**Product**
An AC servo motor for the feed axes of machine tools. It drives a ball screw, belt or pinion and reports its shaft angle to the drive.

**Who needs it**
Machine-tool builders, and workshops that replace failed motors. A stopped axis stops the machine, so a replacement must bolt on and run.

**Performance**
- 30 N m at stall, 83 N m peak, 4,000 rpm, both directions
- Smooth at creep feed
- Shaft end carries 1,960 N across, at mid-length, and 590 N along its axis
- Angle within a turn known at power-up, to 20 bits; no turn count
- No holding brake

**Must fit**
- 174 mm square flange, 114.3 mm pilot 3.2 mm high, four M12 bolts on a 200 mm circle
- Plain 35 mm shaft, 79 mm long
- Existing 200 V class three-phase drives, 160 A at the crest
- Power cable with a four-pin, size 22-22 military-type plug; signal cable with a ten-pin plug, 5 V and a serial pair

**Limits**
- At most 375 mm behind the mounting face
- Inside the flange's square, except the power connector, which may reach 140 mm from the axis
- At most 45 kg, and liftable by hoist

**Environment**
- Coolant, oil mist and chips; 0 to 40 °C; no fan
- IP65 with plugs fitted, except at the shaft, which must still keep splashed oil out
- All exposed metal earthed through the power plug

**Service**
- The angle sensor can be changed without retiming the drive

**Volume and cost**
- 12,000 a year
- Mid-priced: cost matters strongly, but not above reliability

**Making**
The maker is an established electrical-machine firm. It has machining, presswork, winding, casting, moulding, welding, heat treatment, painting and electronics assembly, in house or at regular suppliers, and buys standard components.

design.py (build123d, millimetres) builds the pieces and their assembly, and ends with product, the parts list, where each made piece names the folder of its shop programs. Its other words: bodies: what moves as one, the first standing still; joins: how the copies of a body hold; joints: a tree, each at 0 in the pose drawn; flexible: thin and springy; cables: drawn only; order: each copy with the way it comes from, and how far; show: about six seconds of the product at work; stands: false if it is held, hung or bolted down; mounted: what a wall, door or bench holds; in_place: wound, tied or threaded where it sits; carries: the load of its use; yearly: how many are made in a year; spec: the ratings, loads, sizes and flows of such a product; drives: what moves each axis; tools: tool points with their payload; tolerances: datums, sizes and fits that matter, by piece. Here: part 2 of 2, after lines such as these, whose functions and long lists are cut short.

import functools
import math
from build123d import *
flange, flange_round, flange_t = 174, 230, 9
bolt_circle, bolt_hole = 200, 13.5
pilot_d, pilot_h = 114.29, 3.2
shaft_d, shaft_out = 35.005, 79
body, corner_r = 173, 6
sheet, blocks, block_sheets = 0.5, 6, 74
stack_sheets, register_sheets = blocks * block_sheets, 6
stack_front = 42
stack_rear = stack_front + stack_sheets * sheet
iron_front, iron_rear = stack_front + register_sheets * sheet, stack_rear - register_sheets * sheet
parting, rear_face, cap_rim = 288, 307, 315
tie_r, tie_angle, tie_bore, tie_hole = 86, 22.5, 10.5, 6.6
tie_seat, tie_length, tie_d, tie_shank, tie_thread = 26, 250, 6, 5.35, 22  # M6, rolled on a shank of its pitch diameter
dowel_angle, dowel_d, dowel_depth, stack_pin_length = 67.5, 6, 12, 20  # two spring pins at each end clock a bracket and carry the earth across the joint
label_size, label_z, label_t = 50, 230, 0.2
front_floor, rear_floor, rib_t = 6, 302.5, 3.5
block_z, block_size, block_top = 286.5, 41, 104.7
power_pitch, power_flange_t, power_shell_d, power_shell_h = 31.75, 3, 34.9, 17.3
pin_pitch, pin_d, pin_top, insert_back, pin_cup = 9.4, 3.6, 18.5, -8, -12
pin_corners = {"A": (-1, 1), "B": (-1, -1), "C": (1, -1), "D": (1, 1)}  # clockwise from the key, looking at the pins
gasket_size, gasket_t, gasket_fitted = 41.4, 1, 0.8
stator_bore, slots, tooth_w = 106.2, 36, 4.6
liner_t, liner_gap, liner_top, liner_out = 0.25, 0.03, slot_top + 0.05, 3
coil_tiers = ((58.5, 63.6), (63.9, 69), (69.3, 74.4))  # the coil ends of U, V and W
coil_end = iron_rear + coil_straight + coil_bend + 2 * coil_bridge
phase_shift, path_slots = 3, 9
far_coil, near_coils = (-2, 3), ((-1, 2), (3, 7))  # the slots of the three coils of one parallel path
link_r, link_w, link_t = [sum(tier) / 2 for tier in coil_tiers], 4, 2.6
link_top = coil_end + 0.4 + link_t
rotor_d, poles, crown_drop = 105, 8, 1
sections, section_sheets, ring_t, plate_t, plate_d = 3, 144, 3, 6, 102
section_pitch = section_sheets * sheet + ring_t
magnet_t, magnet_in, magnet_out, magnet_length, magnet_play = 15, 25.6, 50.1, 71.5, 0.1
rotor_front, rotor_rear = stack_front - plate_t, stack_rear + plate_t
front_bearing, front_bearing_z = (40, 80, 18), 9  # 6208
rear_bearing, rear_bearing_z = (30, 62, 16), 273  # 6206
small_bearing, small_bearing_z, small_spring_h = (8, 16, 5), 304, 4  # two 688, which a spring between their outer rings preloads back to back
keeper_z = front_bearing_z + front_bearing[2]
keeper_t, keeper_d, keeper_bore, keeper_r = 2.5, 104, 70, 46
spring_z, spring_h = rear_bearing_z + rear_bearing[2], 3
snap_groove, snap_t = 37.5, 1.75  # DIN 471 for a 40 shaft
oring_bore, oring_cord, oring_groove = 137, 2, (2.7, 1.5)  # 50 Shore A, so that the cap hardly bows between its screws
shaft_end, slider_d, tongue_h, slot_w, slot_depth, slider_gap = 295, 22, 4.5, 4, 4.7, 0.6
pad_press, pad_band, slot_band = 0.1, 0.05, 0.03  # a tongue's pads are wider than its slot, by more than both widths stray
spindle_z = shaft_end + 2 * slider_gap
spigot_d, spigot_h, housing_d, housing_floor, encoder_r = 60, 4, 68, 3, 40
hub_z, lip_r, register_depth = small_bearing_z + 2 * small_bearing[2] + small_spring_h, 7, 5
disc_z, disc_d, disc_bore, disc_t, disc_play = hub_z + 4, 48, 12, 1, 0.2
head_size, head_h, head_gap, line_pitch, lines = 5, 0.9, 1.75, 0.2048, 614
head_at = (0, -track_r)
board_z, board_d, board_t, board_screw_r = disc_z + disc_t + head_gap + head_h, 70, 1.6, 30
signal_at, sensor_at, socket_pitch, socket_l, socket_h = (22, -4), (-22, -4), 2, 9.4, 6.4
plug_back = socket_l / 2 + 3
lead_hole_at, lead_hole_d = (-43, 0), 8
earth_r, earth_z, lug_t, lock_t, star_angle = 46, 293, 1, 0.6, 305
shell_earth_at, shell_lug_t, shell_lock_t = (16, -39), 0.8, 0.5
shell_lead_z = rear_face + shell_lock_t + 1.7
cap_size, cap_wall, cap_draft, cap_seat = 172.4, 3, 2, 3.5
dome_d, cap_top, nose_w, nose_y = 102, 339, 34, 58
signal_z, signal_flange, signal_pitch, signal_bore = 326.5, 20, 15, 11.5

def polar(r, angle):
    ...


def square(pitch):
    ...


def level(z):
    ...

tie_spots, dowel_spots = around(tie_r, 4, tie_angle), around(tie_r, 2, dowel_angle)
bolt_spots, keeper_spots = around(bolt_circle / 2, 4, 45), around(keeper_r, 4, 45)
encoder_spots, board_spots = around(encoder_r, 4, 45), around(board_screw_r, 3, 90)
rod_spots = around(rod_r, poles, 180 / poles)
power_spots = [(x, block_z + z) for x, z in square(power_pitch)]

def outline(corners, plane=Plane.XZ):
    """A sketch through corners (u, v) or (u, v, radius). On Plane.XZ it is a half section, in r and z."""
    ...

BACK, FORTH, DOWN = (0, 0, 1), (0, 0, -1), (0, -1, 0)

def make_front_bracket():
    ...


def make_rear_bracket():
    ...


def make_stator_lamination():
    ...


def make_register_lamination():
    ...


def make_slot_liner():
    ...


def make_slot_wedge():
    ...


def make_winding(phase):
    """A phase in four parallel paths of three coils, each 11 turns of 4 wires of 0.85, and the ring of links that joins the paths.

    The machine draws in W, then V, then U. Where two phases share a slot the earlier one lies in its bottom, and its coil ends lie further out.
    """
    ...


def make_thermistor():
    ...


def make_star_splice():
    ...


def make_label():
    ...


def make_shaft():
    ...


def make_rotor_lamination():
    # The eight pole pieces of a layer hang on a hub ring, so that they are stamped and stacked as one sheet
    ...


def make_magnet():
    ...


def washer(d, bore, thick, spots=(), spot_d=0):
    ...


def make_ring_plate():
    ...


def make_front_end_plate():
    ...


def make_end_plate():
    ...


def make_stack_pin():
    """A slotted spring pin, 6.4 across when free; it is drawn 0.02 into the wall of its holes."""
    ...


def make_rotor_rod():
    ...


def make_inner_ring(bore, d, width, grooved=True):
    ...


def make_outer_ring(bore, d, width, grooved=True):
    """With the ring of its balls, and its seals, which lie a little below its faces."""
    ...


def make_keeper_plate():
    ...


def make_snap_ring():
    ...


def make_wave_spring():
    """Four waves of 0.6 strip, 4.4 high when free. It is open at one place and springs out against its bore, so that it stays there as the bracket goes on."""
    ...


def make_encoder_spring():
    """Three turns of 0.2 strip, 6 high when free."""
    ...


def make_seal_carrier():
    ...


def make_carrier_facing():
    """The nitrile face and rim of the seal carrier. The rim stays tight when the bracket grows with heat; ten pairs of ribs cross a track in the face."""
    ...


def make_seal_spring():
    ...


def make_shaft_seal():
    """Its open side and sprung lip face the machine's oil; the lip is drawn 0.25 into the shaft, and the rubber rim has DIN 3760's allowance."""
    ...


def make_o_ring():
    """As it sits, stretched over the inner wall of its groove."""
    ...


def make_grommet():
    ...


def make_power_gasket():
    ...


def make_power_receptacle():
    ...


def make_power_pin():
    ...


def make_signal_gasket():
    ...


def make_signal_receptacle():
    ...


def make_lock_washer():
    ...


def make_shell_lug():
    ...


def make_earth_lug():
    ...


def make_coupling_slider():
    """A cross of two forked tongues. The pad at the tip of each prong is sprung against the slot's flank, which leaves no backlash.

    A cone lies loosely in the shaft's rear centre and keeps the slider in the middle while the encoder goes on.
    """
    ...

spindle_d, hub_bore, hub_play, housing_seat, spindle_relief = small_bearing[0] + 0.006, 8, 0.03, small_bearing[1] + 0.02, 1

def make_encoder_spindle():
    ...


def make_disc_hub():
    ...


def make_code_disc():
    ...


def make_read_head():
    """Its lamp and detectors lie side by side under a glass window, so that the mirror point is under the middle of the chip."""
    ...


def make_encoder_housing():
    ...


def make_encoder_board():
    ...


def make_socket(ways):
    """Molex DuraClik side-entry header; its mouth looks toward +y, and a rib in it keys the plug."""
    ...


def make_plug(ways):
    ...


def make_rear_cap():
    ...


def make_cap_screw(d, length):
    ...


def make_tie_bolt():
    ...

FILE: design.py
def make_pan_screw(d, length, head, high, point=0.36, tip=1.15):
    with BuildPart() as part:
        revolve(outline([(0, -length), (tip, -length), (d / 2, point - length), (d / 2, 0), (head / 2, 0), (head / 2, high, 0.55 * high), (0, high)]), Axis.Z)
        with BuildSketch(level(high)):
            Rectangle(0.55 * head, 0.13 * head)
            Rectangle(0.13 * head, 0.55 * head)
        extrude(amount=-0.6 * high, mode=Mode.SUBTRACT)
    return part.part


# ---------------------------------------------------------------- assembly

motor = Plane((0, 0, flange / 2), x_dir=(-1, 0, 0), z_dir=(0, 1, 0)).location
power_y, signal_y = block_top + gasket_fitted, nose_y + 0.5 + gasket_fitted
board_top, thermistor_z = board_z + board_t, coil_end - 4.5


def at(z, x=0, y=0, turn=0):
    return motor * Rot(0, 0, turn) * Pos(x, y, z)


def facing_front(z, x, y):
    return at(z, x, y) * Rot(180, 0, 0)


def facing_up(z, x, y):
    return at(z, x, y) * Rot(-90, 0, 0)


def point(x, y, z):
    return [round(v, 2) for v in (-x, z, flange / 2 + y)]


def way(x, y, z):
    return [round(v, 3) for v in (-x, z, y)]


if __name__ == "__main__":
    stator_sheet, register_sheet, rotor_sheet = make_stator_lamination(), make_register_lamination(), make_rotor_lamination()
    liner, wedge, magnet, rod, ring_plate, power_pin = make_slot_liner(), make_slot_wedge(), make_magnet(), make_rotor_rod(), make_ring_plate(), make_power_pin()
    tie_bolt, stack_pin, m4x12, m4x10 = make_tie_bolt(), make_stack_pin(), make_cap_screw(4, 12), make_cap_screw(4, 10)
    m3x10, m3x6, tapping = make_pan_screw(3, 10, 5.6, 2.4), make_pan_screw(3, 6, 5.6, 2.4), make_pan_screw(2.2, 8, 4.2, 1.8, 1.76, 0.3)
    small_inner, small_outer = make_inner_ring(*small_bearing, grooved=False), make_outer_ring(*small_bearing, grooved=False)
    lock_washer = make_lock_washer()
    section_z = [stack_front + k * section_pitch for k in range(sections)]
    small_z = [small_bearing_z, hub_z - small_bearing[2]]
    cling = magnet_play - 0.02  # a magnet lies against one flank and the lips of its pocket
    squeeze = (gasket_t - gasket_fitted) / 2
    assembly = Compound(children=[
        at(0) * make_front_bracket(),  # Front bracket-1
        at(0) * make_rear_bracket(),  # Rear bracket-1
        *[at(iron_front + k * sheet) * stator_sheet for k in range(stack_sheets - 2 * register_sheets)],  # Stator lamination
        *[at(z + k * sheet) * register_sheet for z in (stack_front, iron_rear) for k in range(register_sheets)],  # Register lamination
        *[at(iron_front - liner_out, turn=k * 360 / slots) * liner for k in range(slots)],  # Slot liner
        *[at(iron_front - liner_out, turn=k * 360 / slots) * wedge for k in range(slots)],  # Slot wedge
        at(0) * make_winding(0),  # Winding U-1
        at(0) * make_winding(1),  # Winding V-1
        at(0) * make_winding(2),  # Winding W-1
        at(thermistor_z, coil_tiers[0][0], turn=180) * make_thermistor(),  # Thermistor-1
        at(link_top, link_r[1], turn=star_angle) * make_star_splice(),  # Star splice-1
        *[facing_front(tie_seat, *spot) * tie_bolt for spot in tie_spots],  # Tie bolt
        *[at(z - stack_pin_length / 2, tie_r, turn=dowel_angle + turn) * stack_pin for z in (stack_front, stack_rear) for turn in (0, 180)],  # Stack pin
        facing_up(label_z, 0, body / 2) * make_label(),  # Label-1
        at(0) * make_shaft(),  # Shaft-1
        *[at(z + k * sheet) * rotor_sheet for z in section_z for k in range(section_sheets)],  # Rotor lamination
        *[at(z + 0.25, magnet_in + cling, cling, k * 360 / poles) * magnet for z in section_z for k in range(poles)],  # Magnet
        *[at(z - ring_t) * ring_plate for z in section_z[1:]],  # Ring plate
        at(rotor_front) * make_front_end_plate(),  # Front end plate-1
        at(stack_rear) * make_end_plate(),  # End plate-1
        *[at(rotor_front, *spot) * rod for spot in rod_spots],  # Rotor rod
        at(front_bearing_z) * make_inner_ring(*front_bearing),  # Front bearing inner ring-1
        at(front_bearing_z) * make_outer_ring(*front_bearing),  # Front bearing outer ring-1
        at(rear_bearing_z) * make_inner_ring(*rear_bearing),  # Rear bearing inner ring-1
        at(rear_bearing_z) * make_outer_ring(*rear_bearing),  # Rear bearing outer ring-1
        at(keeper_z) * make_keeper_plate(),  # Keeper plate-1
        *[at(keeper_z + keeper_t, *spot) * m4x12 for spot in keeper_spots],  # Keeper screw
        at(front_bearing_z - snap_t) * make_snap_ring(),  # Snap ring-1
        at(spring_z) * make_wave_spring(),  # Wave spring-1
        at(0) * make_seal_carrier(),  # Seal carrier-1
        at(0) * make_carrier_facing(),  # Carrier facing-1
        at(0.2 - pilot_h) * make_shaft_seal(),  # Shaft seal-1
        at(0.2 - pilot_h) * make_seal_spring(),  # Seal spring-1
        facing_up(block_z, 0, block_top - squeeze) * make_power_gasket(),  # Power gasket-1
        facing_up(block_z, 0, power_y) * make_power_receptacle(),  # Power receptacle-1
        *[facing_up(block_z + z, x, power_y) * power_pin for x, z in square(pin_pitch)],  # Power pin
        *[facing_up(z, x, power_y + power_flange_t) * m3x10 for x, z in power_spots],  # Receptacle screw
        facing_front(earth_z - lock_t, earth_r, 0) * Rot(0, 0, -90) * make_earth_lug(),  # Earth lug-1
        *[facing_front(z, earth_r, 0) * lock_washer for z in (earth_z, earth_z - lock_t - lug_t)],  # Earth washer
        facing_front(earth_z - lug_t - 2 * lock_t, earth_r, 0) * make_cap_screw(5, 10),  # Earth screw-1
        at(rear_face, *shell_earth_at) * washer(8, 4.3, shell_lock_t),  # Shell earth washer-1
        at(rear_face + shell_lock_t, *shell_earth_at) * make_shell_lug(),  # Shell earth lug-1
        at(rear_face + shell_lock_t + shell_lug_t, *shell_earth_at) * make_cap_screw(4, 8),  # Shell earth screw-1
        at(rear_floor, *lead_hole_at) * make_grommet(),  # Grommet-1
        at(shaft_end + slider_gap) * make_coupling_slider(),  # Coupling slider-1
        at(0) * make_encoder_housing(),  # Encoder housing-1
        at(0) * make_encoder_spindle(),  # Encoder spindle-1
        *[at(z) * small_inner for z in small_z],  # Encoder bearing inner ring
        *[at(z) * small_outer for z in small_z],  # Encoder bearing outer ring
        at(small_bearing_z + small_bearing[2]) * make_encoder_spring(),  # Encoder spring-1
        at(0) * make_disc_hub(),  # Disc hub-1
        at(disc_z) * make_code_disc(),  # Code disc-1
        at(board_z) * make_encoder_board(),  # Encoder board-1
        at(board_z - head_h, *head_at) * make_read_head(),  # Read head-1
        *[at(board_top, *spot) * m3x6 for spot in board_spots],  # Board screw
        at(board_top, *signal_at) * make_socket(5),  # Signal socket-1
        at(board_top, *signal_at) * make_plug(5),  # Signal plug-1
        at(board_top, *sensor_at) * make_socket(2),  # Thermistor socket-1
        at(board_top, *sensor_at) * make_plug(2),  # Thermistor plug-1
        *[at(rear_face + housing_floor, *spot) * m4x10 for spot in encoder_spots],  # Encoder screw
        at(rear_face + oring_groove[1] / 2) * make_o_ring(),  # Cap O-ring-1
        at(0) * make_rear_cap(),  # Rear cap-1
        *[at(rear_face + cap_seat, *spot) * m4x10 for spot in tie_spots],  # Cap screw
        facing_up(signal_z, 0, signal_y - gasket_fitted - squeeze) * make_signal_gasket(),  # Signal gasket-1
        facing_up(signal_z, 0, signal_y) * make_signal_receptacle(),  # Signal receptacle-1
        *[facing_up(signal_z + z, x, signal_y + 2) * tapping for x, z in square(signal_pitch)],  # Signal screw
    ])


# ---------------------------------------------------------------- product


def copies(name, count, first=1):
    return [f"{name}-{k}" for k in range(first, first + count)]


def pairs(names, others, how):
    return [[a, b, how] for a, b in zip(names, others if isinstance(others, list) else [others] * len(names))]


def put(names, side, travel):
    return {"put": [names] if isinstance(names, str) else names, "from": way(*side), "travel": round(travel, 1)}


def lead(d, colour, *stations):
    return {"d": d, "finish": colour + " plastic", "through": [["stator", point(*p), way(*Vector(v).normalized())] for p, v in stations]}


def on_link(phase, angle, sense):
    """A station of a lead that lies on a phase's ring of links; sense 1 runs it anticlockwise."""
    return (*polar(link_r[phase], angle), link_top + lead_d / 2), (*polar(1, angle + 90 * sense), 0)


def along_link(phase, first, last):
    steps = math.ceil(abs(last - first) / 35)
    return [on_link(phase, first + (last - first) * k / steps, math.copysign(1, last - first)) for k in range(steps + 1)]


def at_pin(letter):
    i, j = pin_corners[letter]
    return (i * pin_pitch / 2, power_y + pin_cup + 1.5, block_z + j * pin_pitch / 2), UP


def signal_wire(k):
    """The stations of one of five wires that lie side by side in a loop over the board, so that the cap can be lifted to unplug them."""
    high = board_top + 6
    loop = [(0, signal_y - 7, signal_z, 270, 0), (-4, 39, high - 1.5, 245, 0.3), (-10, 18, high, 270, 0), (-10, -10, high, 270, 0), (-1, -19, high, 0, 0), (8, -10, high, 90, 0),
            (8, 15, high, 90, 0), (15, 22, high - 1, 0, -0.15), (signal_at[0], 15, high - 2, 270, -0.15)]
    stations = [(Vector(x, y, z) + polar(1.25 * k, heading + 90), (*polar(1, heading), rise)) for x, y, z, heading, rise in loop]
    return [*stations, ((signal_at[0] + socket_pitch * k, signal_at[1] + plug_back, plug_z), DOWN)]


def stacked(names):
    return [{"put": names[:1]}, *[put(name, BACK, 1) for name in names[1:]]]


def stator_block(k):
    return {"group": f"block {k + 1}", "steps": stacked(whole_stack[k * block_sheets:][:block_sheets])}


def rotor_section(k):
    sheets = rotor_stack[k * section_sheets:][:section_sheets]
    return {"group": f"section {k + 1}", "steps": [*stacked(sheets), put(magnets[k * poles:][:poles], BACK, section_pitch)]}


def onto_rods(k):
    travel = rotor_rear - stack_front - k * section_pitch + 2
    return [put(f"Ring plate-{k}", BACK, travel + ring_t)] * (k > 0) + [put(f"@section {k + 1}", BACK, travel)]


UP, lead_d, wire_d, plug_z = (0, 1, 0), 4, 1, board_top + socket_h / 2
stator_stack, rotor_stack = copies("Stator lamination", stack_sheets - 2 * register_sheets), copies("Rotor lamination", sections * section_sheets)
whole_stack = copies("Register lamination", register_sheets) + stator_stack + copies("Register lamination", register_sheets, register_sheets + 1)
liners, wedges, magnets, rods = copies("Slot liner", slots), copies("Slot wedge", slots), copies("Magnet", sections * poles), copies("Rotor rod", poles)
windings, stack_pins, rings = ["Winding U-1", "Winding V-1", "Winding W-1"], copies("Stack pin", 4), copies("Ring plate", 2)
middle_sheet, section_middles = stator_stack[len(stator_stack) // 2], rotor_stack[section_sheets // 2::section_sheets]
rotor_core = [name for k in range(sections) for name in rings[k - 1:k] + rotor_stack[k * section_sheets:][:section_sheets]]
pinned = int(stack_pin_length / 2 / sheet) - 2  # the sheets that a spring pin grips
winding = "enamelled copper wire 0.85 class F, wound in place as phase {}: 12 coils, 200 V 39 A"
power_unit, signal_unit = "power receptacle MS3102 22-22P, 4 pins 46 A 500 V", "signal receptacle, 10 pins 3 A, IP67, earth tag on its shell"
seal_unit = "radial shaft seal DIN 3760 40 x 52 x 7 NBR"
front_journal_z, rear_journal_z, small_journal_z = (front_bearing_z + keeper_z) / 2, (rear_bearing_z + spring_z) / 2, (small_bearing_z + hub_z) / 2
pad_r, pad_face, shaft_slot_z, spindle_slot_z = slider_d / 2 - 1, (slot_w + pad_press) / 2, shaft_end - slot_depth / 2, spindle_z + slot_depth / 2

product = {
    "name": "AC servo motor, 30 N m, 174 mm flange",
    "yearly": 12000,
    "pieces": {
        # mounting face and pilot are masked for painting and stay bare; the bracket is given one outer finish
        "Front bracket": {"folder": "front_bracket", "material": "aluminium A356", "finish": "black paint", "inside": "aluminium"},
        "Rear bracket": {"folder": "rear_bracket", "material": "aluminium A356", "finish": "black paint", "inside": "aluminium"},
        "Stator lamination": {"folder": "stator_lamination", "material": "electrical steel M400-50A", "finish": "black paint", "inside": "steel"},
        "Register lamination": {"folder": "register_lamination", "material": "electrical steel M400-50A", "finish": "black paint", "inside": "steel"},
        "Slot liner": {"folder": "slot_liner", "material": "PET", "finish": "white plastic", "flexible": True},
        "Slot wedge": {"folder": "slot_wedge", "material": "PET", "finish": "#d9c9a0 plastic", "flexible": True},
        **{f"Winding {phase}": {"bought": winding.format(phase), "material": "copper", "finish": "copper", "grams": 1500} for phase in "UVW"},
        "Thermistor": {"bought": "NTC thermistor 10k, sleeved, 200 C", "finish": "blue plastic", "grams": 0.1},
        "Star splice": {"bought": "insulated crimp splice for three 6 mm2 leads", "finish": "white plastic", "grams": 6},
        "Tie bolt": {"folder": "tie_bolt", "material": "bolt steel 23MnB4", "finish": "blackened steel"},
        "Stack pin": {"bought": f"slotted spring pin ISO 8752 {dowel_d} x {stack_pin_length}", "material": "spring steel", "finish": "steel", "grams": 2.7},
        "Label": {"folder": "label", "material": "PET", "finish": "#f5e614 plastic"},
        "Shaft": {"folder": "shaft", "material": "steel C45", "finish": "steel"},
        "Rotor lamination": {"folder": "rotor_lamination", "material": "electrical steel M400-50A", "finish": "steel"},
        "Magnet": {"bought": f"sintered ferrite magnet block {magnet_length} x {magnet_out - magnet_in:g} x {magnet_t}, Br 0.45 T", "finish": "dark grey plastic", "material": "ferrite", "grams": 129},
        "Ring plate": {"folder": "ring_plate", "material": "stainless steel 304", "finish": "stainless steel"},
        "Front end plate": {"folder": "front_end_plate", "material": "stainless steel 304", "finish": "stainless steel"},
        "End plate": {"folder": "end_plate", "material": "stainless steel 304", "finish": "stainless steel"},
        "Rotor rod": {"folder": "rotor_rod", "material": "stainless steel 304", "finish": "stainless steel"},
        # the balls, cage and seals of each bearing are drawn with its outer ring
        "Front bearing inner ring": {"bought": "ball bearing 6208-2RS C3, 40 x 80 x 18", "finish": "steel", "grams": 115},
        "Front bearing outer ring": {"bought": "ball bearing 6208-2RS C3, 40 x 80 x 18", "finish": "steel", "grams": 255},
        "Rear bearing inner ring": {"bought": "ball bearing 6206-2RS, 30 x 62 x 16", "finish": "steel", "grams": 60},
        "Rear bearing outer ring": {"bought": "ball bearing 6206-2RS, 30 x 62 x 16", "finish": "steel", "grams": 140},
        "Keeper plate": {"folder": "keeper_plate", "material": "structural steel S355", "finish": "zinc steel"},
        "Keeper screw": {"bought": "ISO4762 M4x12"},
        "Snap ring": {"bought": "circlip DIN 471 40 x 1.75", "material": "spring steel", "finish": "blackened steel", "flexible": True, "grams": 6},
        "Wave spring": {"bought": "gap-type wave spring 62 x 53 x 0.6 that clings in a 62 bore, 4 waves, 165 N at 3", "material": "spring steel", "finish": "blackened steel", "flexible": True, "grams": 4},
        "Seal carrier": {"folder": "seal_carrier", "material": "mild steel S235", "finish": "blackened steel"},
        "Carrier facing": {"folder": "carrier_facing", "material": "rubber NBR", "finish": "#4a4c50 rubber"},
        "Shaft seal": {"bought": seal_unit, "material": "rubber NBR", "finish": "black rubber", "grams": 9},
        "Seal spring": {"bought": seal_unit, "material": "stainless spring steel 301", "finish": "stainless steel", "grams": 1},
        "Power gasket": {"folder": "power_gasket", "material": "rubber NBR", "finish": "black rubber"},
        "Power receptacle": {"bought": power_unit, "finish": "#2b2b26 paint", "grams": 32},
        "Power pin": {"bought": power_unit, "material": "copper", "finish": "silver", "grams": 2.5},
        "Receptacle screw": {"bought": "ISO7045 M3x10", "finish": "blackened steel"},
        "Earth lug": {"bought": "crimp ring terminal M5 for 6 mm2", "material": "copper", "finish": "tin"},
        "Earth washer": {"bought": "serrated lock washer DIN 6798 A 5.3, 10 x 0.6", "material": "spring steel", "finish": "zinc steel"},
        "Earth screw": {"bought": "ISO4762 M5x10", "finish": "zinc steel"},
        "Shell earth washer": {"bought": "serrated lock washer DIN 6798 A 4.3, 8 x 0.5", "material": "spring steel", "finish": "zinc steel"},
        "Shell earth lug": {"bought": "crimp ring terminal M4 for 1 mm2", "material": "copper", "finish": "tin"},
        "Shell earth screw": {"bought": "ISO4762 M4x8", "finish": "zinc steel"},
        "Grommet": {"bought": "grommet 5 in 8, for a 4.5 wall", "material": "rubber NBR", "finish": "black rubber", "grams": 0.5},
        "Coupling slider": {"folder": "coupling_slider", "material": "PPS-GF40", "finish": "#5a4632 plastic"},
        "Encoder housing": {"folder": "encoder_housing", "material": "aluminium A380", "finish": "aluminium"},
        "Encoder spindle": {"folder": "encoder_spindle", "material": "stainless steel 303", "finish": "stainless steel"},
        "Encoder bearing inner ring": {"bought": "ball bearing 688-2Z MC5, 8 x 16 x 5", "material": "bearing steel 100Cr6", "finish": "steel"},
        "Encoder bearing outer ring": {"bought": "ball bearing 688-2Z MC5, 8 x 16 x 5", "material": "bearing steel 100Cr6", "finish": "steel"},
        "Encoder spring": {"bought": "crest-to-crest wave spring 15.6 x 13.2 x 0.2 for a 16 bore, 20 N at 4", "material": "stainless spring steel 301", "finish": "stainless steel",
                           "flexible": True, "grams": 0.3},
        "Disc hub": {"folder": "disc_hub", "material": "aluminium 6061-T6", "finish": "aluminium"},
        "Code disc": {"bought": f"glass code disc 48 x 12 x 1, {lines} mirror lines and an absolute track", "material": "glass", "finish": "chrome", "grams": 4},
        "Encoder board": {"folder": "encoder_board", "material": "FR4", "finish": "green plastic"},
        "Read head": {"bought": "reflective optical encoder chip iC-PZ205 with its own emitter, 14 bits a line, 5 V 0.25 W, to 125 C", "finish": "black plastic", "grams": 0.1},
        "Board screw": {"bought": "ISO7045 M3x6"},
        "Signal socket": {"bought": "Molex DuraClik header 502352-0500, 3 A, to 125 C", "finish": "white plastic", "grams": 0.8},
        "Signal plug": {"bought": "Molex DuraClik ISL plug, 5 ways, 3 A, to 125 C", "finish": "white plastic", "grams": 0.6},
        "Thermistor socket": {"bought": "Molex DuraClik header 502352-0200, 3 A, to 125 C", "finish": "white plastic", "grams": 0.5},
        "Thermistor plug": {"bought": "Molex DuraClik ISL plug, 2 ways, 3 A, to 125 C", "finish": "white plastic", "grams": 0.3},
        "Encoder screw": {"bought": "ISO4762 M4x10"},
        "Cap O-ring": {"bought": f"ORING {oring_bore}x{oring_cord}", "material": "rubber NBR"},
        "Rear cap": {"folder": "rear_cap", "material": "PBT-GF30 V0", "finish": "#d8402e plastic"},
        "Cap screw": {"bought": "ISO4762 M4x10", "finish": "blackened steel"},
        "Signal gasket": {"bought": "flange gasket 20 x 20 x 1 for the signal receptacle", "material": "rubber NBR", "finish": "black rubber"},
        "Signal receptacle": {"bought": signal_unit, "finish": "black paint", "grams": 9},
        "Signal screw": {"bought": "TAPPING 2.2x8"},
    },
    "tolerances": {
        # shaft end 35 +0.01/0, both journals k5, and the width of the coupling's slot
        "Shaft": {"datums": [[pad_r, -slot_w / 2, shaft_slot_z]],
                  "features": [{"at": [0, 0, -shaft_out / 2], "d": shaft_d, "size": [-0.005, 0.005]},
                               {"at": [front_bearing[0] / 2, 0, front_journal_z], "size": [-0.008, 0.003]},
                               {"at": [rear_bearing[0] / 2, 0, rear_journal_z], "size": [-0.008, 0.001]},
                               {"at": [pad_r, slot_w / 2, shaft_slot_z], "place": slot_band}]},
        # pilot 114.3 0/-0.025
        "Front bracket": {"features": [{"at": [0, 0, -pilot_h / 2], "d": pilot_d, "size": [-0.015, 0.01]}]},
        "Encoder spindle": {"datums": [[small_bearing[0] / 2 + 0.5, 0, small_bearing_z], [spindle_d / 2, 0, small_journal_z], [-slot_w / 2, pad_r, spindle_slot_z]],
                            "features": [{"at": [spindle_d / 2, 0, small_journal_z], "size": [-0.005, 0.001]},
                                         {"at": [slot_w / 2, pad_r, spindle_slot_z], "place": slot_band}]},
        # the width over the pads of each tongue
        "Coupling slider": {"datums": [[pad_r, -pad_face, -tongue_h / 2], [-pad_face, pad_r, tongue_h / 2]],
                            "features": [{"at": [pad_r, pad_face, -tongue_h / 2], "place": pad_band}, {"at": [pad_face, pad_r, tongue_h / 2], "place": pad_band}]},
    },
    "bodies": {
        "stator": ["Front bracket-1", "Rear bracket-1"],
        # the slider also shifts a little in its slots, and the encoder turns in bearings of its own
        "rotor": ["Shaft-1", *rotor_stack, *magnets, *rods, *rings, "Front end plate-1", "End plate-1", "Front bearing inner ring-1", "Rear bearing inner ring-1",
                  "Snap ring-1", "Coupling slider-1", "Encoder spindle-1", *copies("Encoder bearing inner ring", 2), "Disc hub-1", "Code disc-1"],
    },
    "joins": [
        # Two laser seams run along the whole stack, in the grooves of its side flats. The impregnating varnish seals it and fixes what lies in the slots.
        # Liners, label, magnets and rods are bonded to every sheet that they cross, and a winding to all its liners; one is named for each
        # The brackets' faces get a liquid gasket, and screws in metal get locking compound; these part again and are no joins
        *pairs(whole_stack[1:], whole_stack, "weld"), *pairs(liners, middle_sheet, "glue"), *pairs(wedges, liners, "glue"),
        *pairs(stack_pins[:2], "Front bracket-1", "press"), *pairs(stack_pins[2:], "Rear bracket-1", "press"),
        *[[name, gripped, "press"] for k, name in enumerate(stack_pins) for gripped in (whole_stack[:pinned] if k < 2 else whole_stack[-pinned:])],
        *pairs(windings, [liners[far_coil[1] + phase_shift * k] for k in range(3)], "glue"),
        ["Thermistor-1", "Winding U-1", "glue"], ["Star splice-1", "Winding V-1", "glue"],
        ["Label-1", whole_stack[int((label_z - stack_front) / sheet)], "glue"],
        # The rotor's sheets carry baking varnish, and a class H epoxy bonds them to shaft and rods: 83 N m is 0.13 MPa on the seat. The last three lie over its lead-in.
        *pairs(rotor_core[1:], rotor_core, "glue"), *pairs(rotor_stack[:-3], "Shaft-1", "glue"), *[[rod, middle, "glue"] for rod in rods for middle in section_middles],
        *pairs(["Front end plate-1", "End plate-1"], "Shaft-1", "press"), *pairs(rods, "Front end plate-1", "press"), *pairs(rods, "End plate-1", "press"),
        *pairs(magnets, [middle for middle in section_middles for _ in range(poles)], "glue"),
        ["Front bearing inner ring-1", "Shaft-1", "press"], ["Rear bearing inner ring-1", "Shaft-1", "press"],
        ["Carrier facing-1", "Front bracket-1", "press"], ["Carrier facing-1", "Seal carrier-1", "overmould"], ["Shaft seal-1", "Seal carrier-1", "press"],
        *pairs(copies("Encoder bearing inner ring", 2), "Encoder spindle-1", "press"), *pairs(copies("Encoder bearing outer ring", 2), "Encoder housing-1", "glue"),
        ["Disc hub-1", "Encoder spindle-1", "glue"], ["Code disc-1", "Disc hub-1", "glue"],
        *pairs(["Signal socket-1", "Thermistor socket-1", "Read head-1"], "Encoder board-1", "solder"),
        # the plugs latch in their sockets, and the latch isn't drawn
        ["Signal plug-1", "Signal socket-1", "press"], ["Thermistor plug-1", "Thermistor socket-1", "press"],
    ],
    "joints": [{"name": "shaft", "type": "hinge", "on": "stator", "moves": "rotor", "at": point(0, 0, front_bearing_z), "axis": [0, 1, 0]}],
    "drives": [{"joint": "shaft", "by": ["Winding U-1", "Magnet-1"], "rated": 30, "peak": 83, "speed": 24000, "brake": False}],
    "tools": [{"on": "Shaft-1", "at": point(0, 0, -shaft_out / 2), "payload_kg": 200}],
    # Motor rail: three phases, 200 V, 39 A at stall and 160 A peak, from the outside amplifier to pins A, B and C of the power receptacle,
    #   then by 6 mm2 leads to the windings U, V and W, which meet in the star splice. Pin D earths the rear bracket,
    #   and from there the spring pins, which press on bare metal, earth the welded stack and the front bracket.
    #   A 1 mm2 lead from the rear bracket earths the shell of the signal receptacle.
    # Encoder rail: 5 V, 0.15 A, from the amplifier through the signal receptacle to the board. It feeds the read head, and a regulator makes 3.3 V
    #   for controller, memory and line driver. The same lead carries the serial pair and the screen.
    #   The encoder knows its angle within a turn at power-up, to 2^20 counts. This model has no battery and counts no turns while it is off.
    # Thermistor: two wires through the grommet to the board's divider.
    # The breaker, the current limit and the trip on the thermistor's reading are the amplifier's.
    # There is no brake and no fan. The stop button acts on the amplifier, which cuts the phases and shorts them through resistors.
    "cables": [
        # the power leads lie loose in arcs, with slack to lift the receptacle 25 for soldering
        lead(lead_d, "red", *along_link(0, 265, 115), ((-10, 69.5, link_top + 2.3), (0.52, 0.85, 0)), at_pin("A")),
        lead(lead_d, "white", *along_link(1, 265, 128), ((-20, 71, link_top + 2.2), (0.74, 0.66, -0.12)), ((-8, 84.5, block_z - 1.8), (0.48, 0.75, -0.46)), at_pin("B")),
        lead(lead_d, "black", *along_link(2, -38, 56), ((18, 74, link_top + 1.6), (-0.8, 0.56, -0.2)), ((8, 84.5, block_z - 1.8), (-0.48, 0.75, -0.46)), at_pin("C")),
        lead(lead_d, "green", ((earth_r, 12, earth_z - lock_t - 2.8), UP), ((35, 33, earth_z - 5), (-0.75, 0.66, -0.1)), ((7, 41, earth_z - 6), (-1, 0, 0.15)),
             ((-9, 52, earth_z + 2), (-0.25, 0.87, 0.42)), ((-6, 68, earth_z + 5), (0.52, 0.85, -0.05)), ((3.5, 82, earth_z + 1.5), (0.25, 0.92, -0.3)), at_pin("D")),
        *[lead(lead_d, "#c9a15a", *along_link(k, star_angle - 30, star_angle)) for k in range(3)],
        *[lead(wire_d, "blue", ((1 - coil_tiers[0][0], e, thermistor_z + 3), BACK), ((lead_hole_at[0], e, rear_floor - 1.5), BACK), ((lead_hole_at[0], e, board_z - 6), BACK),
               ((-40 - e, 11, plug_z + 1), (0.3, 0.95, 0)), ((-31, 20 + e, plug_z + 1), (1, 0, 0)),
               ((sensor_at[0] + math.copysign(socket_pitch / 2, e), sensor_at[1] + plug_back, plug_z), DOWN)) for e in (-0.62, 0.62)],
        # the earth lead of the signal receptacle's shell lies round the encoder, with slack to lift the cap
        lead(2, "green", ((shell_earth_at[0] + 9, shell_earth_at[1], shell_lead_z), (1, 0, 0)),
             *[((*polar(51, angle), shell_lead_z), (*polar(1, angle + 90), 0)) for angle in (-30, 0, 30, 60)],
             ((5, 43.5, shell_lead_z + 5), (-0.7, 0, 0.7)), ((0, signal_y - 7, signal_z - 4), UP)),
        # ways 1 to 5 of the signal plug: 5 V, 0 V, the serial pair A and B, and the screen; way 1 lies furthest from the axis
        *[lead(wire_d, colour, *signal_wire(k)) for k, colour in zip(range(2, -3, -1), ("red", "black", "yellow", "white", "green"))],
    ],
    "order": [
        *map(stator_block, range(blocks)), *map(rotor_section, range(sections)),
        # The blocks are welded under a press, on a stepped mandrel that takes the bore and both registers. The pins' holes are plugged while the winding is varnished.
        {"group": "wound stator", "steps": [
            *stacked([f"@block {k + 1}" for k in range(blocks)]),
            put(liners, BACK, 230), *[{"put": [name], "in_place": "wound"} for name in windings[::-1]], put(wedges, BACK, 255),
            put("Thermistor-1", BACK, 10), put("Star splice-1", BACK, 10), put(stack_pins[:2], FORTH, 12), put(stack_pins[2:], BACK, 12)]},
        {"group": "rotor core", "steps": [
            {"put": ["Front end plate-1"]}, put(rods, BACK, 8), *[step for k in range(sections) for step in onto_rods(k)], put("End plate-1", BACK, 8)]},
        # The core slides onto the wet epoxy, clocked by its tabs, and is pressed over the last 7. The rotor is then baked, balanced and magnetised.
        {"group": "rotor", "steps": [{"put": ["Shaft-1"]}, put("@rotor core", BACK, 265), put(["Rear bearing inner ring-1", "Rear bearing outer ring-1"], BACK, 25)]},
        {"group": "rear end", "steps": [
            {"put": ["Rear bracket-1"]}, put("Grommet-1", BACK, 10), put("Wave spring-1", FORTH, 32),
            *[put(name, FORTH, 40) for name in ("Earth washer-1", "Earth lug-1", "Earth washer-2", "Earth screw-1")]]},
        {"group": "sealing ring", "steps": [{"put": ["Seal carrier-1"]}, put("Carrier facing-1", FORTH, 5), put(["Shaft seal-1", "Seal spring-1"], FORTH, 10)]},
        {"group": "board", "steps": [{"put": ["Encoder board-1"]}, put("Read head-1", FORTH, 5), put(["Signal socket-1", "Thermistor socket-1"], BACK, 5)]},
        {"group": "spindle", "steps": [{"put": ["Encoder spindle-1"]}, put(["Encoder bearing inner ring-1", "Encoder bearing outer ring-1"], BACK, 22)]},

        # The outer rings' glue sets under the spring's load. The disc is pushed in its play until its lines run true within 0.003 under a microscope, and its glue is cured there.
        # On the test rig the read head learns what eccentricity is left, and stores its zero at the spindle's slot. The shaft's slot is cut with the keyway,
        # so every encoder suits every motor, either way round; the zero is checked with direct current in two phases.
        {"group": "encoder", "steps": [
            {"put": ["Encoder housing-1"]}, put(["Encoder bearing inner ring-2", "Encoder bearing outer ring-2"], FORTH, 18), put("Encoder spring-1", FORTH, 14),
            put("@spindle", FORTH, 24), put("Disc hub-1", BACK, 12), put("Code disc-1", BACK, 8), put("@board", BACK, 5), put(copies("Board screw", 3), BACK, 10)]},
        {"group": "cap", "steps": [{"put": ["Rear cap-1"]}, put("Signal gasket-1", UP, 5), put("Signal receptacle-1", UP, 12), put(copies("Signal screw", 4), UP, 12),
                                   put("Cap O-ring-1", FORTH, 6)]},
        {"put": ["Front bracket-1"]}, put(["Front bearing inner ring-1", "Front bearing outer ring-1"], BACK, 36), put("Keeper plate-1", BACK, 18),
        put(copies("Keeper screw", 4), BACK, 26),
        put("@rotor", BACK, 125), put("Snap ring-1", FORTH, 92), put("@wound stator", BACK, 280),
        # A hand feeds the leads through window and grommet while the bracket is still off, and draws them after as it goes home; they are cut to length outside.
        put("@rear end", BACK, 48), put(copies("Tie bolt", 4), FORTH, 280),
        put("@sealing ring", FORTH, 88),
        put("Power gasket-1", UP, 5), put(["Power receptacle-1", *copies("Power pin", 4)], UP, 16), put(copies("Receptacle screw", 4), UP, 30),
        put("Coupling slider-1", BACK, 20), put("@encoder", BACK, 14), put(copies("Encoder screw", 4), BACK, 32),
        put(["Signal plug-1", "Thermistor plug-1"], UP, 8), *[put(f"Shell earth {name}-1", BACK, 32) for name in ("washer", "lug", "screw")],
        put("@cap", BACK, 28), put(copies("Cap screw", 4), BACK, 16), put("Label-1", UP, 5),
    ],
    "show": [{"move": {"shaft": 90}, "seconds": 0.8}, {"move": {"shaft": 180}, "seconds": 0.8}, {"move": {"shaft": 1080}, "seconds": 3, "steady": True}, {"move": {"shaft": 0}, "seconds": 1.4}],
    "carries": [{"on": ["Shaft-1"], "newtons": 1960}],
    "stands": False,
    "mounted": ["Front bracket-1"],
    # IP65 holds with both plugs on, and not at the shaft
    "spec": {"size": [flange, shaft_out + cap_top, None], "grams": 40000, "volts": 200, "ip": 65, "mates": [["Front bracket-1", f"PCD {bolt_circle}"]],
             "loads": [{"joint": "shaft", "newton_metres": 83}, {"on": "Shaft-1", "newtons": 590, "way": [0, 1, 0], "at": point(0, 0, -shaft_out)}]},
}
